**Background**

Makers of 200 mm wafer tools need a pneumatic slit valve insert to shut the slit between two vacuum chambers. It bolts to the chamber's bonnet wall. We expect to sell 400 a year, as a premium product: clean running and uptime matter more than price.

We are a vacuum equipment firm with general machining, sheet work, welding, leak testing and a cleanroom. Suppliers cover castings, forgings, mouldings, springs, bellows, coatings, pneumatics and electrical parts.

**Goals**

- Shut a round-ended slit 222 x 32 mm, centred 129 mm inside the bonnet face.
- Hold 1 bar across the shut valve; move against 40 mbar.
- Open or shut in about a second, adjustable, once a minute round the clock.
- Without air, stay open if open and across the slit if shut. Leak-tightness may then lapse.
- Signal both end positions.
- Let the sealing part be changed from inside the chamber, with the actuator in place.

**Constraints**

- Vacuum to 1e-8 mbar: no grease, rubbing metal or trapped volumes there.
- Chamber side baked at 150 °C; actuator at most 60 °C in a 25 °C room.
- Air 4.5 to 6 bar, 6 mm hose. Signals 24 V on a nine-pin D-sub plug.
- Behind the bonnet face: 275 mm deep, 300 mm wide, 55 mm high, fittings included. Mass under 7.5 kg.
- Bonnet wall, already fixed: two 34 mm openings 125 mm apart, each ringed by an O-ring in the wall; eight M8 bolts at 70 and 200 mm across by 32 mm; two 8 mm dowels 200 mm apart on the centre line; a coding pin 16 mm below centre.
- The chamber maker will cut the seat round the slit to our drawing.

# The design

**What the slit asks for**

A loop round a 222 x 32 mm slit is nearly 580 mm long. I want at least 1.8 N per millimetre on an FKM bead, so about 1,040 N at the lowest air pressure, 4.5 bar. The loop encloses about 9,900 mm², so one atmosphere pushes the shut gate sideways with 1,000 N. The bonnet wall has two openings, so two shafts carry the gate and take 500 N each.

**Which way to press the seal**

The usual flat gate travels across the slit, then presses sideways. Its shafts must then supply the sealing force as well as resist the atmosphere: about 1,020 N each, 229 mm ahead of the first bearing. A 28 mm shaft, about the thickest that the openings allow, would bear that at 108 MPa. But it needs a second motion and a shaft seal that tilts.

Since I may draw the seat, I use one straight stroke and put the seal on two levels. The lower run sits on the gate's leading edge, the upper on a step 44 mm behind it. Ramps of 60 degrees bring both to ears at the sides, where a half turn joins them. Every part of the loop faces the closing direction, squarely or at a slant, so the bead is pressed and not dragged across its width. The atmosphere then acts across the sealing force, not against it.

The gate is milled from 6061-T6, 266 mm wide and 9.5 mm thick. FKM is moulded straight onto it as a 1 mm skin with a half-round bead standing 1.5 mm higher, so there is no groove to trap gas.

**Thrust inside 55 mm**

One central cylinder with a yoke would be simple. With 4 mm walls in 55 mm of height its bore is 47 mm, which gives 1,735 mm² x 0.45 MPa = 780 N. That is too little. Two 40 mm cylinders in line with the shafts give 2,513 mm² x 0.45 MPa = 1,130 N, or 1.96 N per millimetre of seal, and need no yoke. The housing is 48 mm high.

Opening uses the rod side: 1,608 mm² x 0.45 MPa = 720 N. The atmosphere on the shaft seals takes back about 180 N of that. On closing it adds as much, which should cover the friction, but only while the gate's chamber is under vacuum.

The buffers allow 50 mm of stroke, but the seat stops the gate 1 mm before the front buffers touch, so air keeps squeezing the bead. When open, the leading bead stands 9.5 mm clear of the slit.

**Getting two shafts through the wall**

A sliding seal would carry grease and air into the vacuum, so each shaft gets a bellows. A formed bellows that works over a third of its length would be about 150 mm long, and would push the 248 mm depth past 275 mm. An edge-welded one with 80 folds of 0.08 mm precipitation-hardened stainless works from 24 to 74 mm. Its free length is 60 mm, so most of its work is compression. Vacuum is inside and room air outside, through a 3 mm vent for each bellows.

The front end is welded to a 316L collar, clamped in the flange on an O-ring. The rear end is welded to a ring on the shaft's shoulder. Shaft, ring, bellows and collar form one cartridge, leak tested before it goes in.

The shafts are 316L, 25 mm in the vacuum and 24 mm in the bronze guide bushes. At the bush each sees 500 N x 229 mm over a section modulus of 1,349 mm³, or 85 MPa. The collars' 28 mm bores leave 1.5 mm all round.

Each shaft's tip pushes on the end of a recess in the gate, so the M5 screw there carries none of the closing thrust. Two screws release the gate from inside the chamber. Silvered nuts prevent galling, and a slit in the shaft's tip vents the screw hole.

**Keeping a 150 °C flange off the seals**

A 5 mm PEEK plate stands between flange and housing. Over about 35 cm² it passes 0.25 x 0.0035 / 0.005 = 0.18 W/K; a stainless spacer would pass some 10 W/K. With screws, dowels and shafts I expect 0.4 W/K in all, against about 1.2 W/K shed by the housing. The actuator then settles near 25 + 125 x 0.4 / 1.6 = 56 °C.

**Staying put without air**

A return spring would drive the gate to one end, and the brief wants it to stay at either. So spring-loaded pins drop behind hooks on the pistons, two when shut and one when open. The air that drives the gate away lifts them first: at 2 bar a 14 mm pin head gives 31 N against a 24 N spring. The pins lie in rails on the housing's sides, because there is no height for them above or below.

A shut pin has 0.6 mm of play behind its hook. It needs this because the chamber's seat, not my housing, places the piston. The open pin has 1.15 mm.

**Making it at 400 a year**

- **Housing:** milled from 6061-T6. A casting would need tooling and risk porous airways, and the bores need machining anyway. Cylinders and bush seats are bored from one end, airways are straight drilled and plugged, and wells between the cylinders save weight. It is hard anodised for the seals and pins.
- **Flange:** milled 316L, lapped on the chamber face and electropolished. Its housing screws go into blind holes.
- **Round parts:** shafts, collars, rings, bushes, pistons and lock pins are turned, with fits cut in one chucking where possible. Caps are turned, then milled square.
- **Flat parts:** the bay lid and the polyurethane buffers are laser cut.
- **Bought:** O-rings, guide rings, magnets, reed switches, throttles, elbows, plug and screws.

Both reed switches read the left piston's magnet, one at each end of its stroke, on slots giving 3 mm either way for setting.

**Order of assembly**

Airway plugs go in first, then the heat barrier on its dowels, the bush O-rings and bushes from behind, and the cartridges from the front. Collar O-rings and flange follow, loose. The gate is screwed on next; it levels the shafts' flats while the collars can still turn, so tightening the housing screws clamps the bellows free of twist. Pistons go on with the gate taking the screw torque, then caps, locks, fittings and switches. To install the valve, the gate comes off and is refitted inside the chamber.

**Against the brief**

- Slit 222 x 32 mm at 129 mm: met; the loop spans 44 mm, and at least 236 mm at the ears.
- 1 bar across the gate: to be tested. If the seal's grip carries nothing, the shaft at its screw hole sees 500 N x 36 mm / 105 mm³ = 171 MPa, which is about the proof stress of annealed 316L. I expect the grip to take about two thirds. This is the shaft's weakest place, so the bar must be cold-drawn 316L with a higher proof stress. The gate screw works hard too: pried against the ledge's rear edge, it takes 500 N x 44.5 / 8.5 = 2.6 kN. Its strength class and preload are still to be fixed.
- Moving against 40 mbar: met on force; that is about 40 N sideways, or some 550 N on the ends of the 36 mm bushes. At a friction of 0.2 it costs 110 N of the 540 N left for opening.
- One-second stroke: to be tested; the throttles set it.
- Duty of one cycle a minute: to be tested, bellows life above all.
- Staying put without air: met when open, within 1.15 mm, which leaves the bead 8.35 mm clear of the slit. Shut, to be tested: I expect 0.55 mm of scatter against the pins' 0.6 mm of play. The pins hold no squeeze, so the leak rate lapses, as allowed. Air must return first to the side that held the gate, or a loaded pin may stick.
- End signals, 24 V on the D-sub: to be tested; both switches are wired to it, but their switching points must be set and proved.
- Gate change from inside: met, two screws.
- 1e-8 mbar: to be tested. No grease or blind hole faces the vacuum.
- No rubbing metal: met at the collars, where bending and play take about 0.3 mm of the 1.5 mm. The bellows leave only 1 mm round the shafts, so their sag is to be tested. At the gate, to be tested under 1 bar; the seat must leave it about 1 mm sideways.
- 150 °C bake with the actuator at 60 °C: to be tested; 56 °C leaves little. The PEEK also passes its glass transition near 143 °C, so screw tension needs checking after a bake.
- Air supply and hose: 6 mm elbows fitted. Thrust at 4.5 bar isn't shown: with the gate's chamber vented, 1,130 N leaves 90 N over the 1,040 N I want. Friction and the bellows' spring force must be measured; if they take more, the bead must seal at less.
- Envelope: met at 248 of 275 mm deep, about 259 of 300 mm wide and 48 of 55 mm high, without the cable's plug and the hoses. The plug has 34 mm behind the D-sub's flange, so it needs a low hood with a side exit.
- Mass: met, 6.65 kg of 7.5 kg.
- Bonnet interface: met, with 32.9 mm collars 125 mm apart, eight 8.5 mm holes at 70 and 200 mm by 32 mm, 8 mm dowel holes 200 mm apart and the coding hole 16 mm below centre.
- Seat: its drawing is still to be made, with tolerances that suit the shut pins' play.

One cost I accept: the lead-ins of the bush O-ring glands lie deep in the cylinders and need a long tool with little room round its holder.

design.py (build123d, millimetres) builds the pieces and their assembly, and ends with product, the parts list, where each made piece names the folder of its shop programs. Its other words: bodies: what moves as one, the first standing still; joins: how the copies of a body hold; joints: a tree, each at 0 in the pose drawn; after: joints that move first; holds_by: the pair that keeps a setting, or hand, or load; flexible: thin and springy; stops: copies that meet at the end of a range; springs: their two ends; order: each copy with the way it comes from, and how far; show: about six seconds of the product at work; stands: false if it is held, hung or bolted down; mounted: what a wall, door or bench holds; along: threaded on before the wire is fixed; part_of: the larger machine; carries: the load of its use; yearly: how many are made in a year; spec: the ratings, loads, sizes and flows of such a product; harnesses: wires and cables with their ends, holds and runs, cut to length.

FILE: design.py
"""Pneumatic slit valve insert: two pistons push a gate with a two-level seal across a 32 x 222 slit."""
from math import radians, tan

from build123d import *


# Bonnet flange; its sealing face is y = 0
flange_w, height, flange_t, flange_r, edge_break = 219, 48, 16, 3, 0.5
axes = (-62.5, 62.5)
bolt_d, bolt_z, inner_bolt_x, outer_bolt_x, locator_d = 8.5, 16, 35, 100, 8
bolt_seat_d, bolt_seat_depth = 14, 6
coding_hole = (0, -bolt_z)  # a third pin on the chamber lets the flange on one way round only
tie_d, tie_clear, tie_length, tie_thread, tie_drill = 6, 6.6, 25, 11.5, 13.5  # housing screws
ties = [(x, z) for x in (-22.5, 22.5) for z in (-15, 15)]
dowel_d, dowel_length, dowel_depth, dowel_spare, dowels = 5, 20, 8, 1.5, [(-32, 0), (32, 0)]

# Heat barrier: keeps the actuator under 60 C while the flange is baked at 150 C
barrier_t, barrier_h, barrier_bore, barrier_window, dowel_clear = 5, 47, 41, (28, 36), 5.2

# Feedthrough
collar_d, collar_bore, collar_proud = 33, 28, 1.5
slip = 0.08  # play of spigots that slide in
rim_d, rim_t, rim_seat_d = 44, 4, 44.5
collar_gland_d, gland_depth = 38.4, 1.5  # a 2 mm cord squeezed 25%
bellows_d, bellows_bore, bellows_shut, bellows_free = 40, 27, 24, 60
lip_t, lip_root_d, chill_w, dish = 0.3, 38, 2.2, 1  # weld lips, with a groove behind for the chill ring and a dish under the diaphragm
ring_t, ring_chamfer = 5.5, 0.2
stroke, overrun = 50, 1  # the chamber's seat stops the gate short by the overrun

# Shaft, measured from its tip
reach, shaft_d, neck_d, neck_length, shoulder = 100, 25, 16, 17.5, 22
screw_at, screw_clear, vent_w, flat_z = 7, 5.5, 2, 6
nut_w, nut_l, nut_t, nut_r, nut_thread, nut_groove = 11, 8, 3, 2, 5, 8.2
barrel_d, barrel_l, barrel_seat_d, barrel_seat_depth, washer_t = 6.6, 2.3, 6.8, 2.5, 0.6
lap_l, lap_z, lap_r = 17, -3.5, 1  # the flat that the gate is screwed to
rod_d, guide_play, rod_screw, rod_thread, rod_drill, centre_d = 24, 0.05, 8, 16, 20, 8.6
lead, lead_rise = 2, 0.7  # lead-in for seals

# Gate, measured from the front of its ears
gate_y, gate_w, gate_t, web_t = -129, 266, 9.5, 4
rise, ramp_angle, ramp_r = 22, 60, 7
upper_ramp_x, lower_ramp_x, pad_x = 118, 119.5, 124
ear_depth, back_y, back_x, back_r = 14, 34, 115, 6
ledge_w, ledge_y, ledge_t, recess_w, recess_r = 166, (20, 44.5), 5, 24, 3.5
skin, bead_r, bead_z = 1, 1.5, 2.9

# Housing, measured from its front face
housing_w, housing_l = 172, 219
relief_x, relief_l, relief_depth, pocket_r = (17, 56), 60, 2, 5.5
slot_w, slot_depth, tie_seat = 14, 15, 12  # room for the inner M8 bolts, the housing screws and their keys
bore_d, chamber_d, chamber_l, breather_d, breather_y = 40, 42, 79, 3, 70
entry_d, entry_l = 42, 20  # the piston seal passes the rear cross holes untouched
rail_x, rail_h, airway_x, airway_d = 100, 18, 87.5, 4.2
open_port_y = 48
cross_y = 104
port_d, port_pitch, port_core, port_thread, port_drill = 9.73, 0.907, 8.8, 10.4, 14  # ISO 228 G1/8 with 8 of full thread
plug_d, plug_thread = 5, 8
well_w, well_ys, well_z, well_r = 44, ((68, 98), (110, 197)), 20, 8.5  # cored out for weight
bay_w, bay_y, bay_z = 76, (73, 208), -5
rebate_w, rebate_y, rebate_z, lid_t, lid_gap = 80, (63, 216), -20.5, 1.5, 0.3
lid_screws = [(x, y) for x in (-35, 35) for y in (68, 211)]
small_screw, small_clear, small_thread, small_drill = 3, 3.4, 7, 9
window_w, window_h, window_r, socket_z, posts = 20, 11.4, 2.5, -12, (-12.5, 12.5)  # D-sub 9 cut-out

# Cylinder; bores, seals, rods and lock pins are fitted with PFPE grease
bush_d, bush_l, bush_grip, bush_head_d, bush_head_t = 32, 22, 0.03, 37, 14
bush_gland_d, bush_gland_l = 34.3, 3.6  # under the head of the bush; the air keeps the O-ring on its floor
gland_lead, gland_lead_angle = 1.5, 20  # its lead-in to ISO 3601-2, with the edges rounded by tumbling
rod_groove, grease_groove = (28.2, 29, 3.3), (25.5, 19, 6)  # grooves: root diameter, start, width
piston_d, piston_l, socket_depth, piston_gland_d = 39.5, 45, 6, 13.6
piston_hole, piston_seat_d, piston_seat, magnet_d = 8.5, 14, 33.5, 39
magnet_groove, seal_groove, guide_groove = (33, 13, 4), (35, 19, 4), (37, 25, 6)
buffer_d, buffer_bore, buffer_t, buffer_gap, buffer_seat_d, buffer_sunk = 32.6, 25, 2, 6, 33, 1  # air passes through the gap
cap_w, cap_t, cap_r = 47, 8, 5
cap_break = 0.2  # round the outer face and its counterbores
spigot_l, cap_groove = 7, (39, 2.3, 2.7)
cap_pitch, cap_screw, cap_clear, cap_seat_d, cap_seat_depth, cap_thread, cap_drill = 37, 4, 4.5, 8, 4.4, 10.5, 13

# End locks: a spring sets each pin behind a hook of the piston; the air that drives away from that end lifts it first, at 2 bar
hook_d, hook_l, hook_land, catch_d, catch_w = 35, 4, 0.5, 33, 8
shut_backlash, open_backlash = 0.6, 1.15  # from hook to pin, with the gate on the chamber's seat and with the buffers on the caps
pin_d, pin_l, pin_chamfer, pin_stop_d, pin_stop_t, pin_head_t, pin_pocket = 6, 10.5, 0.75, 8, 0.5, 6, 2.5
lock_d, lock_play, lock_lift, lock_groove = 14, 0.15, 3.5, (11.35, 12.5, 2)
feed_d, feed_z = 2, 5.5  # leads the cylinder's air under the pin's head
spring_d, spring_wire, spring_free, spring_seat_d, spring_sunk = 8, 0.9, 22.5, 8.5, 9  # 16 N set, 24 N lifted
cover_l, cover_h, cover_t, cover_r, cover_holes = 29, 17, 11, 3, [(-10.5, 0), (10.5, 0)]

# Air fittings, measured from the port's face
throttle_d, throttle_l, throttle_thread, stud_l, hose_d, air_bore = 14, 21, 7, 5.5, 6, 4
elbow_at, elbow_d, elbow_l, mouth_d, elbow_tilt = 38, 9.5, 20, 13, 12

# Switches, under the floor of the bay. A reed closes about 8 before the magnet is level with it, so each stands beyond the
# magnet's end position, and is slid on its slots until it closes 0.5 before the seat (shut) or 1.5 before the cap (open)
switch_x, switch_w, switch_l, switch_t, switch_ear, switch_holes = -30, 14, 23, 6, 3, [(3.5, -5.5), (3.5, 5.5)]
switch_beyond, switch_setting = 6.5, 3
clip_at, clip_arm = (26, 166), 7

# Places that follow from the sizes
top = height / 2
housing_y = flange_t + barrier_t
collar_l = flange_t + chill_w + lip_t
ring_y = collar_l + bellows_shut
bush_y = housing_y + chamber_l
piston_y = bush_y + bush_l + bush_head_t + buffer_t - buffer_sunk
rear_y = housing_y + housing_l
cylinder_l = housing_l - chamber_l - bush_l
gland_mouth_d = bush_gland_d + 2 * gland_lead * tan(radians(gland_lead_angle))
shaft_l = reach + piston_y + socket_depth
tip_y = -reach - gate_y
ramp_run = rise / tan(radians(ramp_angle))
pin_at = hook_l + pin_d / 2
shut_lock_y = piston_y - housing_y + overrun + pin_at + shut_backlash
open_lock_y = shut_port_y = piston_y - housing_y + stroke + piston_l - pin_at - open_backlash
locks = {"left shut lock": (-1, shut_lock_y), "right shut lock": (1, shut_lock_y), "open lock": (-1, open_lock_y)}
lock_depth = pin_stop_t + pin_head_t + lock_lift
spring_l = pin_pocket + lock_lift + spring_sunk
switch_ys = [piston_y - housing_y + magnet_groove[1] + magnet_groove[2] / 2 + travel for travel in (-switch_beyond, stroke + switch_beyond)]
switch_screws = [(switch_x + dx, y + dy) for y in switch_ys for dx, dy in switch_holes]
clip_screw = (clip_at[0] + clip_arm, clip_at[1])
cap_holes = [(i * cap_pitch / 2, j * cap_pitch / 2) for i in (-1, 1) for j in (-1, 1)]
cap_screws = [(x + dx, dz) for x in axes for dx, dz in cap_holes]
inner_bolts, outer_bolts = ([(i * x, j * bolt_z) for i in (-1, 1) for j in (-1, 1)] for x in (inner_bolt_x, outer_bolt_x))
flange_holes = sorted(inner_bolts + outer_bolts + [coding_hole])
locators = [(-outer_bolt_x, 0), (outer_bolt_x, 0)]
bores = [(x, 0) for x in axes]
ports = [(open_port_y, 0), (shut_port_y, 0)]
slot_x, from_front = (inner_bolt_x - slot_w / 2, inner_bolt_x + slot_w / 2), -2 * pocket_r
bolt_pockets = {"key relief": (relief_x, (from_front, relief_l), relief_depth),  # spans in x and y, and depth
                "key room": ((relief_x[0], slot_x[1]), (tie_seat, relief_l), slot_depth),
                "bolt slot": (slot_x, (from_front, tie_seat + slot_w), slot_depth),
                "screw seat": ((relief_x[0] - pocket_r, slot_x[1]), (tie_seat, tie_seat + slot_w), slot_depth)}
tap_drill = {3: 2.5, 4: 3.3, 5: 4.2, 6: 5, 8: 6.8, port_d: port_core}
ream_stock = 0.2
BASE = (Align.CENTER, Align.CENTER, Align.MIN)


def across(y):
    """The plane across the stroke at y: sketches in (x, z), its normal towards the gate."""
    return Plane.XZ.offset(-y)


def rail(side, y):
    """The face of the left (-1) or right (1) rail, with its origin at y and its normal outward."""
    return Plane((side * rail_x, y, 0), x_dir=(0, side, 0), z_dir=(side, 0, 0))


def holes(plane, places, d, depth):
    """Round holes from a plane; a negative depth goes against its normal."""
    with BuildPart(mode=Mode.PRIVATE) as tool:
        with BuildSketch(plane):
            with Locations(*places):
                Circle(d / 2)
        extrude(amount=depth)
    add(tool.part, mode=Mode.SUBTRACT)


def tapped(plane, places, d, thread, drill):
    holes(plane, places, d, thread)
    holes(plane, places, tap_drill[d], drill)


def turned(profile, grooves=()):
    """A body about Z from (diameter, z) corners, with grooves in its outside."""
    with BuildPart(mode=Mode.PRIVATE) as body:
        with BuildSketch(Plane.XZ):
            with BuildLine():
                Polyline([(d / 2, z) for d, z in profile], close=True)
            make_face()
            for root, start, width in grooves:
                with Locations((root / 2, start)):
                    Rectangle(root, width, align=Align.MIN, mode=Mode.SUBTRACT)
        revolve(axis=Axis.Z)
    return body.part


def tube(outer, inner, length):
    return turned([(inner, 0), (outer, 0), (outer, length), (inner, length)])


def make_flange():
    back = across(flange_t)
    with BuildPart() as flange:
        with BuildSketch(back):
            RectangleRounded(flange_w, height, flange_r)
        extrude(amount=flange_t)
        holes(back, flange_holes, bolt_d, flange_t)  # M8 bolts into the chamber wall, and its coding pin
        holes(back, locators, locator_d, flange_t)  # the chamber's 8 mm dowels
        chamfer(flange.faces().sort_by(Axis.Y)[0].edges(), edge_break)
        holes(back, outer_bolts, bolt_seat_d, bolt_seat_depth)
        holes(back, bores, collar_d, flange_t)
        holes(back, bores, collar_gland_d, rim_t + gland_depth)
        holes(back, bores, rim_seat_d, rim_t)
        holes(back, dowels, dowel_d, dowel_depth)
        holes(back, dowels, dowel_d - ream_stock, dowel_depth + dowel_spare)
        tapped(back, ties, tie_d, tie_thread, tie_drill)
    return flange.part


def make_heat_barrier():
    with BuildPart() as barrier:
        with BuildSketch():
            RectangleRounded(housing_w, barrier_h, flange_r)
            RectangleRounded(*barrier_window, pocket_r, mode=Mode.SUBTRACT)
            with GridLocations(2 * inner_bolt_x, 2 * bolt_z + slot_w, 2, 2):
                SlotCenterToCenter(slot_w, slot_w, rotation=90, mode=Mode.SUBTRACT)
        extrude(amount=barrier_t)
        holes(Plane.XY, bores, barrier_bore, barrier_t)  # these edges hold the collars' rims down
        holes(Plane.XY, ties, tie_clear, barrier_t)
        holes(Plane.XY, dowels, dowel_clear, barrier_t)
    return barrier.part


def make_housing():
    front, rear, side = across(0), across(housing_l), rail(1, 0)
    with BuildPart() as housing:
        with BuildSketch(rear):
            Rectangle(housing_w, height)
            Rectangle(2 * rail_x, rail_h)
        extrude(amount=housing_l)
        # Bellows chambers, bush seats and cylinders
        holes(front, bores, chamber_d, -chamber_l)
        holes(rear, bores, bush_d, housing_l)
        holes(rear, bores, bush_gland_d, cylinder_l + bush_gland_l)
        with Locations(across(housing_l - cylinder_l)), Locations(*bores):
            Cone(gland_mouth_d / 2, bush_gland_d / 2, gland_lead, align=BASE, mode=Mode.SUBTRACT)
        for d, mouth, depth in ((entry_d, 0, entry_l), (bore_d, entry_l, cylinder_l)):
            holes(rear, bores, d, depth)
            with Locations(-across(housing_l - mouth)), Locations(*bores):
                CounterSinkHole(d / 2, d / 2 + lead_rise, lead, 60)
        holes(Plane.XY, [(x, breather_y) for x in axes], breather_d, -top)
        # Bolt pockets, above and below
        for way in (1, -1):
            for (x0, x1), (y0, y1), depth in bolt_pockets.values():
                with BuildSketch(Plane.XY.offset(way * top)):
                    with Locations((0, (y0 + y1) / 2)), GridLocations(x0 + x1, 0, 2, 1):
                        RectangleRounded(x1 - x0, y1 - y0, pocket_r)
                extrude(amount=-way * depth, mode=Mode.SUBTRACT)
        # Wells, switch bay and the rebate of their lid
        wells = [(well_w, span, well_z, well_r) for span in well_ys]
        for width, (y0, y1), floor, r in (*wells, (bay_w, bay_y, bay_z, pocket_r), (rebate_w, rebate_y, rebate_z, pocket_r)):
            with BuildSketch(Plane.XY.offset(-top)):
                with Locations((0, (y0 + y1) / 2)):
                    RectangleRounded(width, y1 - y0, r)
            extrude(amount=top + floor, mode=Mode.SUBTRACT)
        with BuildSketch(rear):
            with Locations((0, socket_z)):
                RectangleRounded(window_w, window_h, window_r)
        extrude(amount=housing_l - bay_y[1], mode=Mode.SUBTRACT)
        # Airways: the front port feeds both rod sides, the rear port both cap sides
        tapped(side, ports, port_d, -port_thread, -port_drill)
        holes(side, [(cross_y, 0), (shut_port_y, 0)], airway_d, axes[0] - rail_x)
        holes(front, [(airway_x, 0)], airway_d, -cross_y - airway_d)
        holes(side, [(cross_y, 0)], plug_d, -plug_thread)
        holes(front, [(airway_x, 0)], plug_d, -plug_thread)
        # End locks
        for face in [rail(*place) for place in locks.values()]:
            holes(face, [(0, 0)], lock_d, -lock_depth)
            with Locations(face):
                CounterSinkHole(lock_d / 2, lock_d / 2 + edge_break, lead, 60)
            holes(face, [(0, 0)], pin_d, axes[1] - rail_x)
            holes(face, [(0, feed_z)], feed_d, axes[1] - rail_x)
            tapped(face, cover_holes, small_screw, -small_thread, -small_drill)
        # Fixings
        holes(front, ties, tie_clear, -tie_seat)
        holes(front, dowels, dowel_d, -dowel_depth)
        holes(front, dowels, dowel_d - ream_stock, -dowel_depth - dowel_spare)
        tapped(rear, cap_screws, cap_screw, cap_thread, cap_drill)
        tapped(rear, [(x, socket_z) for x in posts], small_screw, small_thread, small_drill)
        tapped(Plane.XY.offset(rebate_z), lid_screws, small_screw, small_thread, small_drill)
        tapped(Plane.XY.offset(bay_z), switch_screws + [clip_screw], small_screw, small_thread, small_drill)
    return housing.part


def seal_edge(level, end=pad_x):
    """The edge that carries the seal between the ears: 1 is the upper step, -1 the leading edge."""
    outer = upper_ramp_x if level > 0 else lower_ramp_x
    half = [(outer - ramp_run, level * rise), (outer, 0), (end, 0)]
    with BuildLine(mode=Mode.PRIVATE) as edge:
        FilletPolyline(half[::-1] + [(-x, y) for x, y in half], radius=ramp_r)
    return edge.wire()


def gate_outline(level):
    half = [(pad_x, 0), (gate_w / 2, 0), (gate_w / 2, ear_depth), (back_x, back_y)]
    with BuildSketch(mode=Mode.PRIVATE) as outline:
        with BuildLine():
            add(seal_edge(level))
            Polyline(half + [(-x, y) for x, y in half[::-1]])
        make_face()
        fillet([v for v in outline.vertices() if v.Y >= ear_depth and abs(v.X) >= back_x], back_r)
        with Locations((0, back_y)):
            Rectangle(ledge_w, 2 * (ledge_y[1] - back_y))
        fillet([v for v in outline.vertices() if abs(abs(v.X) - ledge_w / 2) < 1], recess_r)
    return outline.face()


def make_gate():
    with BuildPart() as gate:
        for level, thickness in ((-1, web_t), (1, gate_t)):
            with BuildSketch(Plane.XY.offset(-gate_t / 2)):
                add(gate_outline(level))
            extrude(amount=thickness, dir=(0, 0, 1))
        # The ledge lies under the shafts' flats, and their tips push on the ends of the recesses
        with BuildSketch(Plane.XY.offset(lap_z)):
            with Locations((0, sum(ledge_y) / 2)):
                RectangleRounded(ledge_w, ledge_y[1] - ledge_y[0], recess_r)
        extrude(amount=-ledge_t)
        with BuildSketch(Plane.XY.offset(lap_z)):
            with Locations((0, back_y + lap_l / 2)):
                Rectangle(gate_w, lap_l)
            with Locations(*[(x, tip_y + lap_l / 2) for x in axes]):
                RectangleRounded(recess_w, lap_l, recess_r)
        extrude(amount=gate_t, mode=Mode.SUBTRACT)
        with Locations(*[(x, tip_y + screw_at) for x in axes]):
            Hole(screw_clear / 2)
    return gate.part


def make_gate_seal():
    """A skin with a half-round bead: two runs, joined by a half turn on each ear (slit 200 low: 32 x 222, round ends)."""
    turn_x = (gate_w - gate_t) / 2
    with BuildPart() as ear:
        with BuildSketch(Plane.YZ.offset(turn_x)) as beads:
            with GridLocations(0, 2 * bead_z, 1, 2), Locations((-skin, 0)):
                Circle(bead_r)
            split(bisect_by=Plane.YZ.offset(-skin), keep=Keep.BOTTOM)
        extrude(amount=pad_x - turn_x)
        revolve(beads.sketch.faces().sort_by(Axis.Z)[-1], Axis((turn_x, 0, 0), (0, 1, 0)), 180)
        with Locations((pad_x, 0)):
            Box(gate_w / 2 - pad_x, skin, gate_t, align=(Align.MIN, Align.MAX, Align.CENTER))
    with BuildPart() as seal:
        add(ear.part)
        mirror(about=Plane.YZ)
        for level in (1, -1):
            with BuildSketch(Plane.YZ.offset(pad_x)):
                with Locations((-skin, level * bead_z)):
                    Circle(bead_r)
                split(bisect_by=Plane.YZ.offset(-skin), keep=Keep.BOTTOM)
                with Locations((-skin / 2, level * (gate_t - web_t) / 2)):
                    Rectangle(skin, web_t)
            sweep(path=seal_edge(level))
    return seal.part


ring_seat, rod = reach + ring_y + dish, rod_d - guide_play
shaft_front = [(neck_d - 2 * edge_break, 0), (neck_d, edge_break), (neck_d, neck_length), (shaft_d, shoulder), (shaft_d, ring_seat)]
shaft_rear = [(rod, ring_seat), (rod, shaft_l - lead), (rod - 2 * lead_rise, shaft_l)]


def make_shaft():
    with BuildPart() as shaft:
        add(turned([(0, 0), *shaft_front, *shaft_rear, (0, shaft_l)]), rotation=(-90, 0, 0))
        tapped(across(shaft_l), [(0, 0)], rod_screw, rod_thread, rod_drill)
        with Locations(-across(shaft_l)):
            CounterSinkHole(rod_screw / 2, centre_d / 2, lead, 60)
        with BuildSketch(Plane.YZ):
            with Locations((0, lap_z)):
                RectangleRounded(2 * lap_l, neck_d, lap_r, align=(Align.CENTER, Align.MAX))
            with Locations((screw_at, flat_z)):
                Rectangle(nut_groove, neck_d, align=(Align.CENTER, Align.MIN))
        extrude(amount=neck_d, both=True, mode=Mode.SUBTRACT)
        Box(vent_w, 2 * screw_at, neck_d, align=BASE, mode=Mode.SUBTRACT)  # vents the screw hole
        with Locations((0, screw_at)):
            Hole(screw_clear / 2)
        holes(Plane.XY.offset(flat_z), [(0, screw_at)], barrel_seat_d, -barrel_seat_depth)
    return shaft.part


def make_gate_nut():
    with BuildPart() as nut:
        with BuildSketch():
            RectangleRounded(nut_w, nut_l, nut_r)
        extrude(amount=nut_t)
        with BuildSketch():  # the barrel lengthens the thread to one diameter
            Circle(barrel_d / 2)
        extrude(amount=-barrel_l)
        Hole(nut_thread / 2)
    return nut.part


rim_z = flange_t - rim_t
collar_nose = [(collar_d - slip - 2 * edge_break, -collar_proud), (collar_d - slip, edge_break - collar_proud), (collar_d - slip, rim_z), (rim_d, rim_z)]
collar_lip = [(rim_d, flange_t), (bellows_d, flange_t), (bellows_d, collar_l)]
collar_inside = [(lip_root_d, collar_l), (collar_bore, collar_l - dish), (collar_bore, edge_break - collar_proud), (collar_bore + 2 * edge_break, -collar_proud)]
ring_inside = [(lip_root_d, 0), (collar_bore, dish), (rod_d + 2 * ring_chamfer, dish), (rod_d, dish + ring_chamfer), (rod_d, ring_t)]
collar_chill, ring_chill = (lip_root_d, flange_t, chill_w), (lip_root_d, lip_t, chill_w)


def make_collar():
    return turned(collar_nose + collar_lip + collar_inside, [collar_chill])


def make_bellows():
    return tube(bellows_d, bellows_bore, bellows_shut)


def make_bellows_ring():
    return turned(ring_inside + [(bellows_d, ring_t), (bellows_d, 0)], [ring_chill])


bush_end, bush_seat = bush_l + bush_head_t, bush_d + bush_grip
bush_outside = [(bush_seat - 2 * lead_rise, 0), (bush_seat, lead), (bush_seat, bush_l), (bush_head_d, bush_l), (bush_head_d, bush_end)]
bush_inside = [(rod_d, bush_end), (rod_d, edge_break), (rod_d + 2 * edge_break, 0)]


def make_guide_bush():
    with BuildPart() as bush:
        add(turned(bush_outside + bush_inside))
        for root, start, width in (grease_groove, rod_groove):
            holes(Plane.XY.offset(start), [(0, 0)], root, width)
    return bush.part


piston_outside = [(hook_d, 0), (piston_d, hook_l - hook_land), (piston_d, piston_l - hook_l + hook_land), (hook_d, piston_l)]
catch_grooves = [(catch_d, start, catch_w) for start in (hook_l, piston_l - hook_l - catch_w)]
piston_rear = [(buffer_seat_d, piston_l), (buffer_seat_d, piston_l - buffer_sunk), (piston_seat_d, piston_l - buffer_sunk), (piston_seat_d, piston_seat), (piston_hole, piston_seat)]
piston_front = [(buffer_seat_d, 0), (buffer_seat_d, buffer_sunk), (rod_d, buffer_sunk), (rod_d, socket_depth), (piston_gland_d, socket_depth),
                (piston_gland_d, socket_depth + gland_depth), (piston_hole, socket_depth + gland_depth)]


def make_piston():
    return turned(piston_outside + piston_rear + piston_front[::-1], [magnet_groove, seal_groove, guide_groove, *catch_grooves])


pin_nose, pin_head, pin_end = pin_d - guide_play, lock_d - lock_play, pin_l + pin_stop_t + pin_head_t
pin_outside = [(pin_nose - 2 * pin_chamfer, 0), (pin_nose, pin_chamfer), (pin_nose, pin_l), (pin_stop_d, pin_l), (pin_stop_d, pin_l + pin_stop_t),
               (pin_head, pin_l + pin_stop_t), (pin_head, pin_end)]


def make_lock_pin():
    head = Plane.XY.offset(pin_end)
    with BuildPart() as pin:
        add(turned([(0, 0), *pin_outside, (0, pin_end)], [lock_groove]))
        holes(head, [(0, 0)], spring_seat_d, -pin_pocket)
        tapped(head, [(0, 0)], small_screw, -small_thread, -small_drill)  # without air, an M3 screw through the cover's vent draws the pin
    return pin.part


def make_lock_cover():
    with BuildPart() as cover:
        with BuildSketch():
            RectangleRounded(cover_l, cover_h, cover_r)
        extrude(amount=cover_t)
        holes(Plane.XY, [(0, 0)], spring_seat_d, spring_sunk)
        holes(Plane.XY, cover_holes + [(0, 0)], small_clear, cover_t)
    return cover.part


def make_lock_spring():
    return tube(spring_d, spring_d - 2 * spring_wire, spring_l)


spigot_d = entry_d - slip
cap_spigot = [(spigot_d - 2 * edge_break, spigot_l), (spigot_d, spigot_l - edge_break), (spigot_d, 0)]


def make_cap():
    with BuildPart() as cap:
        with BuildSketch():
            RectangleRounded(cap_w, cap_w, cap_r)
        extrude(amount=-cap_t)
        add(turned([(0, spigot_l), *cap_spigot, (0, 0)], [cap_groove]))
        holes(Plane.XY, cap_holes, cap_clear, -cap_t)
        holes(Plane.XY.offset(-cap_t), cap_holes, cap_seat_d, cap_seat_depth)
        chamfer(cap.faces().sort_by(Axis.Z)[0].edges(), cap_break)
    return cap.part


def make_buffer():
    with BuildPart() as buffer:
        add(tube(buffer_d, buffer_bore, buffer_t))
        Box(buffer_d, buffer_gap, buffer_t, align=(Align.MIN, Align.CENTER, Align.MIN), mode=Mode.SUBTRACT)
    return buffer.part


lid_y = sum(rebate_y) / 2


def make_lid():
    with BuildPart() as lid:
        with BuildSketch():
            RectangleRounded(rebate_w - 2 * lid_gap, rebate_y[1] - rebate_y[0] - 2 * lid_gap, pocket_r)
        extrude(amount=lid_t)
        holes(Plane.XY, [(x, y - lid_y) for x, y in lid_screws], small_clear, lid_t)
    return lid.part


# Bought parts
def make_screw(d, length, head_d, head_h, key, crown=0.4):
    with BuildPart() as screw:
        add(turned([(0, -length), (d - 1, -length), (d, 0.5 - length), (d, 0), (head_d, 0), (head_d, head_h - crown), (head_d - 2 * crown, head_h), (0, head_h)]))
        with BuildSketch(Plane.XY.offset(head_h)):
            RegularPolygon(key / 2, 6, major_radius=False)
        extrude(amount=-0.55 * head_h, mode=Mode.SUBTRACT)
    return screw.part


def make_plug():
    with BuildPart() as plug:
        add(turned([(0, -plug_d), (plug_d - 1, -plug_d), (plug_d, 0.5 - plug_d), (plug_d, 0), (0, 0)]))
        with BuildSketch():
            RegularPolygon(plug_d / 4, 6, major_radius=False)
        extrude(amount=-2, mode=Mode.SUBTRACT)
    return plug.part


def make_dowel():
    return turned([(0, 0), (dowel_d - 1, 0), (dowel_d, 0.5), (dowel_d, dowel_length - 0.5), (dowel_d - 1, dowel_length), (0, dowel_length)])


def make_o_ring(bore, cord):
    with BuildPart() as ring:
        Torus((bore + cord) / 2, cord / 2)
    return ring.part


def make_throttle():
    with BuildPart() as throttle:
        add(turned([(0, -stud_l), (port_d, -stud_l), (port_d, 0), (throttle_d - 0.5, 0), (throttle_d - 0.5, throttle_l), (0, throttle_l)]))
        with BuildSketch():
            RegularPolygon(throttle_d / 2, 6, major_radius=False)
        extrude(amount=5)
        with BuildSketch(Plane.YZ):  # needle screw
            with Locations((0, 10)):
                Circle(3)
        extrude(amount=13)
        Hole(air_bore / 2)
        holes(Plane.XY.offset(throttle_l), [(0, 0)], port_d, -throttle_thread)
    return throttle.part


def make_elbow():
    """Origin at the corner: the swivelling stud points to -Z, the mouth for the hose to +X."""
    seat = throttle_l - elbow_at
    with BuildPart() as elbow:
        add(turned([(0, seat - stud_l), (port_d, seat - stud_l), (port_d, seat), (elbow_d, seat), (elbow_d, 0), (0, 0)]))
        with BuildSketch(Plane.XY.offset(seat)):
            RegularPolygon(6, 6, major_radius=False)
        extrude(amount=4)
        Sphere(elbow_d / 2 + 0.1, rotation=(0, 0, 180))
        add(turned([(0, 0), (elbow_d - 0.5, 0), (elbow_d - 0.5, 6), (mouth_d - 2, 6), (mouth_d, elbow_l - 4), (mouth_d, elbow_l), (0, elbow_l)]), rotation=(0, 90, 0))
        holes(Plane.XY.offset(2.5), [(0, 0)], air_bore, -elbow_at)
        for start, d, depth in ((0, air_bore - 0.4, elbow_l), (7, hose_d, elbow_l), (elbow_l, hose_d + 2, -4), (elbow_l - 4, hose_d + 2.8, 1)):
            holes(Plane.YZ.offset(start), [(0, 0)], d, depth)
    return elbow.part


def make_release_sleeve():
    return turned([(hose_d, -4), (hose_d + 2, -4), (hose_d + 2.8, -3), (hose_d + 2, -3), (hose_d + 2, 1), (mouth_d, 1), (mouth_d, 3), (hose_d, 3)])


def make_split_ring(outer, groove):
    with BuildPart() as ring:
        add(tube(outer, groove[0], groove[2]))
        Box(1, outer, outer, align=(Align.CENTER, Align.MAX, Align.CENTER), mode=Mode.SUBTRACT)
    return ring.part


def make_switch():
    with BuildPart() as switch:
        with BuildSketch():
            Rectangle(switch_w, switch_l)
            with Locations(*switch_holes):
                SlotCenterToCenter(2 * switch_setting, small_clear, rotation=90, mode=Mode.SUBTRACT)
        extrude(amount=-switch_ear)
        with BuildSketch():
            Rectangle(switch_w / 2, switch_l, align=(Align.MAX, Align.CENTER))
        extrude(amount=-switch_t)
    return switch.part


def make_clip():
    with BuildPart() as clip:
        with BuildSketch(Plane.XZ):
            Rectangle(clip_arm + 3.5, 1.5, align=(Align.MIN, Align.MAX))
            with Locations((0, -2.5)):
                Circle(2.3)
                Circle(1.3, mode=Mode.SUBTRACT)
        extrude(amount=3, both=True)
        holes(Plane.XY, [(clip_arm, 0)], small_clear, -1.5)
    return clip.part


def make_connector():
    with BuildPart() as connector:
        with BuildSketch():
            RectangleRounded(30.8, 12.5, 1)
        extrude(amount=1)
        holes(Plane.XY, [(x, 0) for x in posts], 3.2, 1)
        with BuildSketch():
            RectangleRounded(19.3, 10.7, window_r)
        extrude(amount=-6)
        with BuildSketch(Plane.XY.offset(1)) as shell:
            Trapezoid(17.7, 8.3, 80, rotation=180)
            fillet(shell.vertices(), 2.4)
            offset(amount=-0.5, mode=Mode.SUBTRACT)
            for count, y in ((5, 1.42), (4, -1.42)):
                with Locations((0, y)), GridLocations(2.77, 0, count, 1):
                    Circle(0.5)
        extrude(amount=6)
    return connector.part


def make_jack_post():
    with BuildPart() as post:
        with BuildSketch():
            RegularPolygon(2.4, 6, major_radius=False)
        extrude(amount=5)
        with BuildSketch():
            Circle(small_screw / 2)
        extrude(amount=-6)
        holes(Plane.XY.offset(5), [(0, 0)], 2.85, -4)  # 4-40 UNC for the cable's hood
    return post.part


def on_axes(y, places=bores):
    """Places whose Z runs along the stroke, away from the gate."""
    return [Pos(x, y, top + z) * Rot(-90, 0, 0) for x, z in places]


def underneath(places, z):
    """Places under the housing whose Z points down."""
    return [Pos(x, housing_y + y, top + z) * Rot(180, 0, 0) for x, y in places]


def on_locks(z, places=((0, 0),)):
    """Places on the three locks, z out from the rail's face."""
    return [Pos(0, housing_y, top) * rail(*lock).location * Pos(x, y, z) for lock in locks.values() for x, y in places]


def middle(groove):
    return groove[1] + groove[2] / 2


if __name__ == "__main__":
    shaft, cap, elbow = make_shaft(), make_cap(), make_elbow()
    caps = [place * Rot(180, 0, 0) for place in on_axes(rear_y)]
    sides = {y: Pos(0, housing_y, top) * rail(1, y).location for y in (open_port_y, cross_y, shut_port_y)}
    elbows = [sides[y] * Pos(0, 0, elbow_at) * Rot(0, 0, elbow_tilt) for y, _ in ports]
    assembly = Compound(children=[
        Pos(0, housing_y, top) * make_housing(),  # Housing-1
        Pos(0, 0, top) * make_flange(),  # Flange-1
        Pos(0, flange_t, top) * Rot(-90, 0, 0) * make_heat_barrier(),  # Heat barrier-1
        Pos(0, gate_y, top) * make_gate(),  # Gate-1
        Pos(0, gate_y, top) * make_gate_seal(),  # Gate seal-1
        *[Pos(x, -reach, top) * shaft for x in axes],  # Shaft
        *[Pos(x, screw_at - reach, top + flat_z) * make_gate_nut() for x in axes],  # Gate nut
        *[Pos(x, screw_at - reach, top + lap_z - ledge_t - washer_t) * tube(9, 5.3, washer_t) for x in axes],  # Lock washer
        *[Pos(x, screw_at - reach, top + lap_z - ledge_t - washer_t) * Rot(180, 0, 0) * make_screw(nut_thread, 20, 9.5, 2.75, 3, 2) for x in axes],  # Gate screw
        *[p * make_collar() for p in on_axes(0)],  # Collar
        *[p * make_o_ring(collar_d, 2) for p in on_axes(rim_z - gland_depth / 2)],  # Collar O-ring
        *[p * make_bellows() for p in on_axes(collar_l)],  # Bellows
        *[p * make_bellows_ring() for p in on_axes(ring_y)],  # Bellows ring
        *[p * make_guide_bush() for p in on_axes(bush_y)],  # Guide bush
        *[p * make_o_ring(bush_d, 1.5) for p in on_axes(bush_y + bush_l - (gland_lead + bush_gland_l) / 2)],  # Bush O-ring
        *[p * make_o_ring(rod_d, 2.5) for p in on_axes(bush_y + middle(rod_groove))],  # Rod seal
        *[p * make_piston() for p in on_axes(piston_y)],  # Piston
        *[p * make_o_ring(seal_groove[0], 3) for p in on_axes(piston_y + middle(seal_groove))],  # Piston seal
        *[p * make_split_ring(magnet_d, magnet_groove) for p in on_axes(piston_y + magnet_groove[1])],  # Magnet ring
        *[p * make_split_ring(bore_d - guide_play, guide_groove) for p in on_axes(piston_y + guide_groove[1])],  # Guide ring
        *[p * make_o_ring(9, 2) for p in on_axes(piston_y + socket_depth + gland_depth / 2)],  # Rod end O-ring
        *[p * make_screw(rod_screw, 40, 13, 8, 6) for p in on_axes(piston_y + piston_seat)],  # Piston screw
        *[p * make_buffer() for z in (buffer_sunk - buffer_t, piston_l - buffer_sunk) for p in on_axes(piston_y + z)],  # Buffer
        *[p * cap for p in caps],  # Cap
        *[p * make_o_ring(cap_groove[0], 2) for p in on_axes(rear_y - middle(cap_groove))],  # Cap O-ring
        *[p * make_screw(cap_screw, 12, 7, 4, 3) for p in on_axes(rear_y + cap_t - cap_seat_depth, cap_screws)],  # Cap screw
        *[p * make_screw(tie_d, tie_length, 10, 6, 5) for p in on_axes(housing_y + tie_seat, ties)],  # Housing screw
        *[p * make_dowel() for p in on_axes(flange_t + (barrier_t - dowel_length) / 2, dowels)],  # Dowel
        *[p * make_lock_pin() for p in on_locks(-lock_depth - pin_l)],  # Lock pin
        *[p * make_o_ring(lock_groove[0], 1.5) for p in on_locks(middle(lock_groove) - lock_depth - pin_l)],  # Lock seal
        *[p * make_lock_spring() for p in on_locks(spring_sunk - spring_l)],  # Lock spring
        *[p * make_lock_cover() for p in on_locks(0)],  # Lock cover
        *[p * make_screw(small_screw, 16, 5.5, 3, 2.5) for p in on_locks(cover_t, cover_holes)],  # Cover screw
        Pos(airway_x, housing_y + edge_break, top) * Rot(90, 0, 0) * make_plug(),  # Airway plug-1
        sides[cross_y] * make_plug(),  # Airway plug-2
        *[sides[y] * make_throttle() for y, _ in ports],  # Throttle
        *[p * elbow for p in elbows],  # Elbow
        *[p * Pos(elbow_l, 0, 0) * Rot(0, 90, 0) * make_release_sleeve() for p in elbows],  # Release sleeve
        *[Pos(switch_x, housing_y + y, top + bay_z) * make_switch() for y in switch_ys],  # Reed switch
        *[p * make_screw(small_screw, 8, 5.7, 1.65, 2, 1.2) for p in underneath(switch_screws, bay_z - switch_ear)],  # Switch screw
        Pos(clip_at[0], housing_y + clip_at[1], top + bay_z) * make_clip(),  # Cable clip-1
        Pos(0, rear_y, top + socket_z) * Rot(-90, 0, 180) * make_connector(),  # Connector-1
        *[p * make_jack_post() for p in on_axes(rear_y + 1, [(x, socket_z) for x in posts])],  # Jack post
        Pos(0, housing_y + lid_y, top + rebate_z - lid_t) * make_lid(),  # Lid-1
        *[p * make_screw(small_screw, 6, 5.7, 1.65, 2, 1.2) for p in underneath(lid_screws, rebate_z - lid_t) + underneath([clip_screw], bay_z - 1.5)],  # Button screw
    ])


def copies(name, count=2):
    return [f"{name}-{n + 1}" for n in range(count)]


def put(names, way, travel):
    return {"put": names, "from": way, "travel": travel}


def made(folder, material, finish):
    return {"folder": folder, "material": material, "finish": finish}


def thread(male, d, pitch, start, length):
    return {"male": male, "d": d, "pitch": pitch, "from": [0, 0, start], "to": [0, 0, start - length]}


def shaft_steps(n):
    """One side's bush and welded cartridge, each built aside. The cartridge is cleaned, baked and helium tested before it goes in."""
    return [
        {"group": f"bush {n}", "steps": [{"put": [f"Guide bush-{n}"]}, put([f"Rod seal-{n}"], REAR, 15)]},
        put([f"Bush O-ring-{n}"], REAR, 130), put([f"@bush {n}"], REAR, 150),
        {"group": f"cartridge {n}", "steps": [{"put": [f"Shaft-{n}"]}, put([f"Bellows ring-{n}"], REAR, 110),
                                              {"group": f"bellows {n}", "steps": [{"put": [f"Collar-{n}"]}, put([f"Bellows-{n}"], REAR, 10)]},
                                              put([f"@bellows {n}"], FRONT, 150)]},
        put([f"@cartridge {n}"], FRONT, 135)]


def piston_steps(n):
    """One side's piston and cap. The gate is on by now, and takes the torque of the piston screw off the bellows."""
    return [
        {"group": f"piston {n}", "steps": [{"put": [f"Piston-{n}"]}, put([f"Piston seal-{n}"], FRONT, 30), put([f"Guide ring-{n}", f"Buffer-{n + 2}"], REAR, 25),
                                           put([f"Magnet ring-{n}", f"Buffer-{n}", f"Rod end O-ring-{n}"], FRONT, 25)]},
        put([f"@piston {n}"], REAR, 110),
        put([f"Piston screw-{n}"], REAR, 115),
        {"group": f"cap {n}", "steps": [{"put": [f"Cap-{n}"]}, put([f"Cap O-ring-{n}"], FRONT, 15)]},
        put([f"@cap {n}"], REAR, 20)]


def lock_steps(n, out):
    return [{"group": f"pin {n}", "steps": [{"put": [f"Lock pin-{n}"]}, put([f"Lock seal-{n}"], out, 10)]}, put([f"@pin {n}"], out, 25),
            put([f"Lock spring-{n}"], out, 10), put([f"Lock cover-{n}"], out, 15), put([f"Cover screw-{2 * n - 1}", f"Cover screw-{2 * n}"], out, 20)]


def on_lock(name, z):
    side, y = locks[name]
    return [side * (rail_x + z), housing_y + y, top]


FRONT, REAR, ABOVE, BELOW, RIGHT = [0, -1, 0], [0, 1, 0], [0, 0, 1], [0, 0, -1], [1, 0, 0]
ALUMINIUM, STAINLESS = "aluminium 6061-T6", "stainless steel 316L"
ELBOW = "long swivel elbow, R1/8 taper thread with sealant, push-in for 6 mm hose"
moving = ("Shaft", "Gate nut", "Gate screw", "Lock washer", "Bellows ring", "Piston", "Piston seal", "Magnet ring", "Guide ring", "Rod end O-ring", "Piston screw")
wire_z = top + bay_z - 2.5
lead_x = switch_x - switch_w / 4
loop = [[-12, housing_y + 152, wire_z - 2], [10, housing_y + 140, wire_z - 2]]
outward = {name: [side, 0, 0] for name, (side, _) in locks.items()}
shut_locks = list(locks)[:2]

product = {
    "name": "Pneumatic high vacuum slit valve",
    "yearly": 400,
    "part_of": "wafer transfer chamber, which has the seat and an O-ring round each collar",
    "stands": False,
    "mounted": ["Flange-1"],
    "pieces": {
        "Housing": made("housing", ALUMINIUM, "aluminium"),
        "Flange": made("flange", STAINLESS, "polished stainless steel"),
        "Heat barrier": made("heat_barrier", "PEEK", "#b8ab94 plastic"),
        "Gate": made("gate", ALUMINIUM, "aluminium"),
        "Gate seal": made("gate_seal", "rubber FKM", "black rubber"),
        "Shaft": made("shaft", STAINLESS, "polished stainless steel"),
        "Gate nut": made("gate_nut", STAINLESS, "silver"),
        "Collar": made("collar", STAINLESS, "polished stainless steel"),
        "Bellows": made("bellows", "stainless steel 17-4PH", "stainless steel"),
        "Bellows ring": made("bellows_ring", STAINLESS, "stainless steel"),
        "Guide bush": made("guide_bush", "bronze CuSn12", "bronze"),
        "Piston": made("piston", ALUMINIUM, "aluminium"),
        "Buffer": made("buffer", "rubber PU", "#d8b040 rubber"),
        "Cap": made("cap", ALUMINIUM, "aluminium"),
        "Lock pin": made("lock_pin", "stainless steel 420", "stainless steel"),
        "Lock spring": made("lock_spring", "stainless steel 304", "stainless steel"),
        "Lock cover": made("lock_cover", ALUMINIUM, "aluminium"),
        "Lid": made("lid", "aluminium 5052-H32", "aluminium"),
        "Gate screw": {"bought": "ISO7380 M5x20", "material": "stainless steel 316", "finish": "stainless steel"},
        "Lock washer": {"bought": "serrated safety washer M5, 5.3 x 9 x 0.6", "material": "stainless steel 316", "finish": "stainless steel", "grams": 0.2},
        "Piston screw": {"bought": "ISO4762 M8x40", "finish": "stainless steel"},
        "Cap screw": {"bought": "ISO4762 M4x12", "finish": "stainless steel"},
        "Housing screw": {"bought": "ISO4762 M6x25", "finish": "stainless steel"},
        "Cover screw": {"bought": "ISO4762 M3x16", "finish": "stainless steel"},
        "Switch screw": {"bought": "ISO7380 M3x8", "finish": "stainless steel"},
        "Button screw": {"bought": "ISO7380 M3x6", "finish": "stainless steel"},
        "Airway plug": {"bought": "ISO4026 M5x5", "finish": "stainless steel"},
        "Dowel": {"bought": "ISO2338 5x20", "finish": "stainless steel"},
        **{name: {"bought": f"ORING {size}", "material": "rubber FKM"} for name, size in (
            ("Collar O-ring", "33x2"), ("Bush O-ring", "32x1.5"), ("Rod seal", "24x2.5"), ("Piston seal", "35x3"), ("Rod end O-ring", "9x2"),
            ("Cap O-ring", "39x2"), ("Lock seal", "11x1.5"))},
        "Magnet ring": {"bought": "split piston magnet, rubber-bonded NdFeB 0.55 T, axial, 39 x 33 x 4", "material": "rubber NBR", "finish": "dark grey rubber", "grams": 7},  # magnet powder in NBR
        "Guide ring": {"bought": "split piston guide ring 40 x 37 x 6", "material": "PTFE", "finish": "brown plastic", "grams": 3, "flexible": True},
        "Throttle": {"bought": "straight exhaust throttle, R1/8 taper thread with sealant to Rc1/8", "material": "brass", "finish": "brass", "grams": 22,
                     "threads": [thread(True, port_d, port_pitch, 0, stud_l), thread(False, port_d, port_pitch, throttle_l, throttle_thread)]},
        "Elbow": {"bought": ELBOW, "material": "PBT-GF30", "finish": "black plastic", "grams": 9, "threads": [thread(True, port_d, port_pitch, throttle_l - elbow_at, stud_l)]},
        "Release sleeve": {"bought": ELBOW, "material": "acetal (POM)", "finish": "#a02838 plastic", "grams": 0.5},
        "Reed switch": {"bought": "flat-pack reed switch 23 x 14 x 6 with slotted flange and leads, 15 to 20 AT, 24 V 40 mA", "finish": "black plastic", "grams": 3},
        "Cable clip": {"bought": "P-clip 2.5 mm", "material": "PA6", "finish": "white plastic", "grams": 0.3},
        "Connector": {"bought": "D-sub 9 panel plug, solder cups", "finish": "nickel", "grams": 6},
        "Jack post": {"bought": "D-sub jack post M3 / 4-40", "finish": "nickel", "grams": 1, "threads": [thread(True, small_screw, 0.5, 0, 6)]},
    },
    "bodies": {"frame": ["Housing-1"], "gate": ["Gate-1", "Gate seal-1", *copies("Buffer", 4), *[c for name in moving for c in copies(name)]],
               **{name: [f"Lock pin-{n}", f"Lock seal-{n}"] for n, name in enumerate(locks, 1)}},
    "joins": [["Gate seal-1", "Gate-1", "overmould"], *[join for n in (1, 2) for join in (
        [f"Bellows-{n}", f"Collar-{n}", "weld"],  # laser seam round the lip; a like one joins the bellows' moving end to its ring, on the other body
        [f"Bellows ring-{n}", f"Shaft-{n}", "weld"],  # laser seam on the vacuum side
        [f"Guide bush-{n}", "Housing-1", "press"],
        [f"Piston screw-{n}", f"Shaft-{n}", "glue"],  # thread locker
        [f"Airway plug-{n}", "Housing-1", "glue"],  # screwed in with anaerobic thread sealant
        [f"Buffer-{n}", f"Piston-{n}", "glue"],
        [f"Buffer-{n + 2}", f"Piston-{n}", "glue"],
        [f"Release sleeve-{n}", f"Elbow-{n}", "snap"])],
        *[[screw, "Housing-1", "glue"] for screw in copies("Cap screw", 8)], *[[screw, "Flange-1", "glue"] for screw in copies("Housing screw", 4)]],  # thread locker
    # Air holds either end. Without it the locks keep the gate open, or across the slit, where vacuum in the bellows still draws it onto its seat
    "joints": [{"name": "open", "type": "slide", "on": "frame", "moves": "gate", "at": [axes[0], bush_y, top], "axis": REAR, "range": [0, stroke], "holds_by": "load",
                "after": dict.fromkeys(locks, lock_lift)},
               *[{"name": name, "type": "slide", "on": "frame", "moves": name, "at": on_lock(name, -lock_depth), "axis": outward[name], "range": [0, lock_lift]} for name in locks]],
    # In the chamber the seal on its seat ends the closing stroke, before the front buffers touch
    "stops": [{"joint": "open", "at": 0, "between": ["Buffer-1", "Guide bush-1"]}, {"joint": "open", "at": stroke, "between": ["Buffer-3", "Cap-1"]},
              *[{"joint": name, "at": at, "between": [f"Lock pin-{n}", stop]} for n, name in enumerate(locks, 1) for at, stop in ((0, "Housing-1"), (lock_lift, f"Lock cover-{n}"))]],
    # The bellows are seals, welded at both ends; they return nothing
    "springs": [*[{"copy": f"Bellows-{n}", "from": ["frame", [x, collar_l, top]], "to": ["gate", [x, ring_y, top]]} for n, x in enumerate(axes, 1)],
                *[{"copy": f"Lock spring-{n}", "from": ["frame", on_lock(name, spring_sunk)], "to": [name, on_lock(name, spring_sunk - spring_l)]} for n, name in enumerate(locks, 1)]],
    "harnesses": [{
        "name": "Position signals", "after": "Cable clip-1",  # soldered to the connector before this is screwed home
        "ends": {"shut": {"on": "Reed switch-1", "by": "lead", "at": [lead_x, housing_y + switch_ys[0] + switch_l / 2, wire_z], "out": REAR, "row": RIGHT, "pitch": 1.5},
                 "open": {"on": "Reed switch-2", "by": "lead", "at": [lead_x, housing_y + switch_ys[1] - switch_l / 2, wire_z], "out": FRONT, "row": RIGHT, "pitch": 1.5},
                 "plug": {"on": "Connector-1", "by": "solder", "at": [0, rear_y - 6, top + socket_z], "out": FRONT,
                          "pins": {pin: [x, rear_y - 6, top + socket_z + z] for pin, x, z in (("1", 5.54, 1.42), ("2", 2.77, 1.42), ("7", 1.38, -1.42), ("8", -1.38, -1.42))}}},
        "holds": {"clip": {"by": "Cable clip-1", "at": [clip_at[0], housing_y + clip_at[1], wire_z], "along": REAR}},
        "runs": [["shut", 95, *loop, "clip", 75, [12, housing_y + 186, wire_z + 12], "plug"], ["open", 100, *loop, "clip"]],
        "wires": [["OPEN+", "open.1", "plug.1", "AWG26 brown", 0.04], ["OPEN-", "open.2", "plug.7", "AWG26 blue", 0.04],
                  ["SHUT+", "shut.1", "plug.2", "AWG26 red", 0.04], ["SHUT-", "shut.2", "plug.8", "AWG26 black", 0.04]]}],
    "order": [
        {"put": ["Housing-1"]}, put(["Airway plug-1", *copies("Dowel")], FRONT, 15), put(["Airway plug-2"], RIGHT, 10),
        put(["Heat barrier-1"], FRONT, 15), *shaft_steps(1), *shaft_steps(2),
        put(copies("Collar O-ring"), FRONT, 120), put(["Flange-1"], FRONT, 125),
        # The seal is vulcanised onto the gate in its mould, not pushed on
        {"group": "sealed gate", "steps": [{"put": ["Gate-1"]}, put(["Gate seal-1"], FRONT, 50)]}, put(["@sealed gate"], FRONT, 25),
        put(copies("Gate nut"), ABOVE, 10), put(copies("Lock washer"), BELOW, 10), put(copies("Gate screw"), BELOW, 25),
        # The gate has levelled the flats while the collars could still turn, so the bellows are clamped free of twist
        *[{"put": copies("Housing screw", 4)[first::2], "path": [[0, tie_length + 1, 0], [0, 0, way * top]]} for first, way in enumerate((-1, 1))],
        *piston_steps(1), *piston_steps(2), put(copies("Cap screw", 8), REAR, 20),
        *[step for n, name in enumerate(locks, 1) for step in lock_steps(n, outward[name])],
        put(copies("Throttle"), RIGHT, 10), put(["Elbow-1", "Release sleeve-1"], RIGHT, 20), put(["Elbow-2", "Release sleeve-2"], RIGHT, 20),
        put([*copies("Reed switch"), "Cable clip-1"], BELOW, 25), put([*copies("Switch screw", 4), "Button screw-5"], BELOW, 30),
        put(["Connector-1"], REAR, 15), put(copies("Jack post"), REAR, 15),
        put(["Lid-1"], BELOW, 10), put(copies("Button screw", 4), BELOW, 15)],
    "show": [{"move": dict.fromkeys(locks, lock_lift), "seconds": 0.4}, {"move": {"open": stroke}, "seconds": 1}, {"move": {"open lock": 0}, "seconds": 1.5},
             {"move": {"open lock": lock_lift}, "seconds": 0.4}, {"move": {"open": 0}, "seconds": 1}, {"move": dict.fromkeys(shut_locks, 0), "seconds": 1.5}],
    "carries": [{"on": ["Gate-1"], "newtons": 1690, "way": REAR}],  # the seat's answer to 6 bar on the pistons and 1 bar on the bellows
    "spec": {
        # The gate covers the slit, which is the chamber's
        "mates": [["Gate-1", "slit 200 low", [0, gate_y, top], ABOVE], ["Housing-1", "G1/8"], ["Connector-1", "D-sub 9"],
                  ["Flange-1", "bonnet face, eight bolts, two dowels and a coding pin", [0, 0, top], FRONT]],
        "vacuum": ["Gate-1", "Gate seal-1", "Flange-1", *[c for name in ("Shaft", "Gate nut", "Gate screw", "Lock washer", "Collar", "Collar O-ring", "Bellows", "Bellows ring") for c in copies(name)]],
        "mbar": 1e-8, "bake_c": 150, "range_c": [5, 60], "bar": 6, "wafer": 200, "volts": 24, "grams": 6650,  # the bake is that of the vacuum side, in front of the heat barrier
        "work": [{"drive": "open", "by": "fluid", "out": "open", "travel": stroke, "newtons": 1030, "rated": 1130}],  # closing at 4.5 bar; opening gives 720 N less friction
        "loads": [{"in": "Housing-1", "bar": 6}, {"on": "Gate-1", "newtons": 1000, "way": BELOW}],  # 1 bar across the shut gate; the shafts can bear it without the seal's grip
        # Each airway ends in the far cylinder, and the air leaves by the port that it came in by
        "flows": [{"of": "air", "bar": 6, "bore": 3, "in": [rail_x + 4, housing_y + port, top], "out": [axes[0], housing_y + y, top + bore_d / 2 - 1]}
                  for port, y in ((open_port_y, cross_y), (shut_port_y, shut_port_y))]},
}
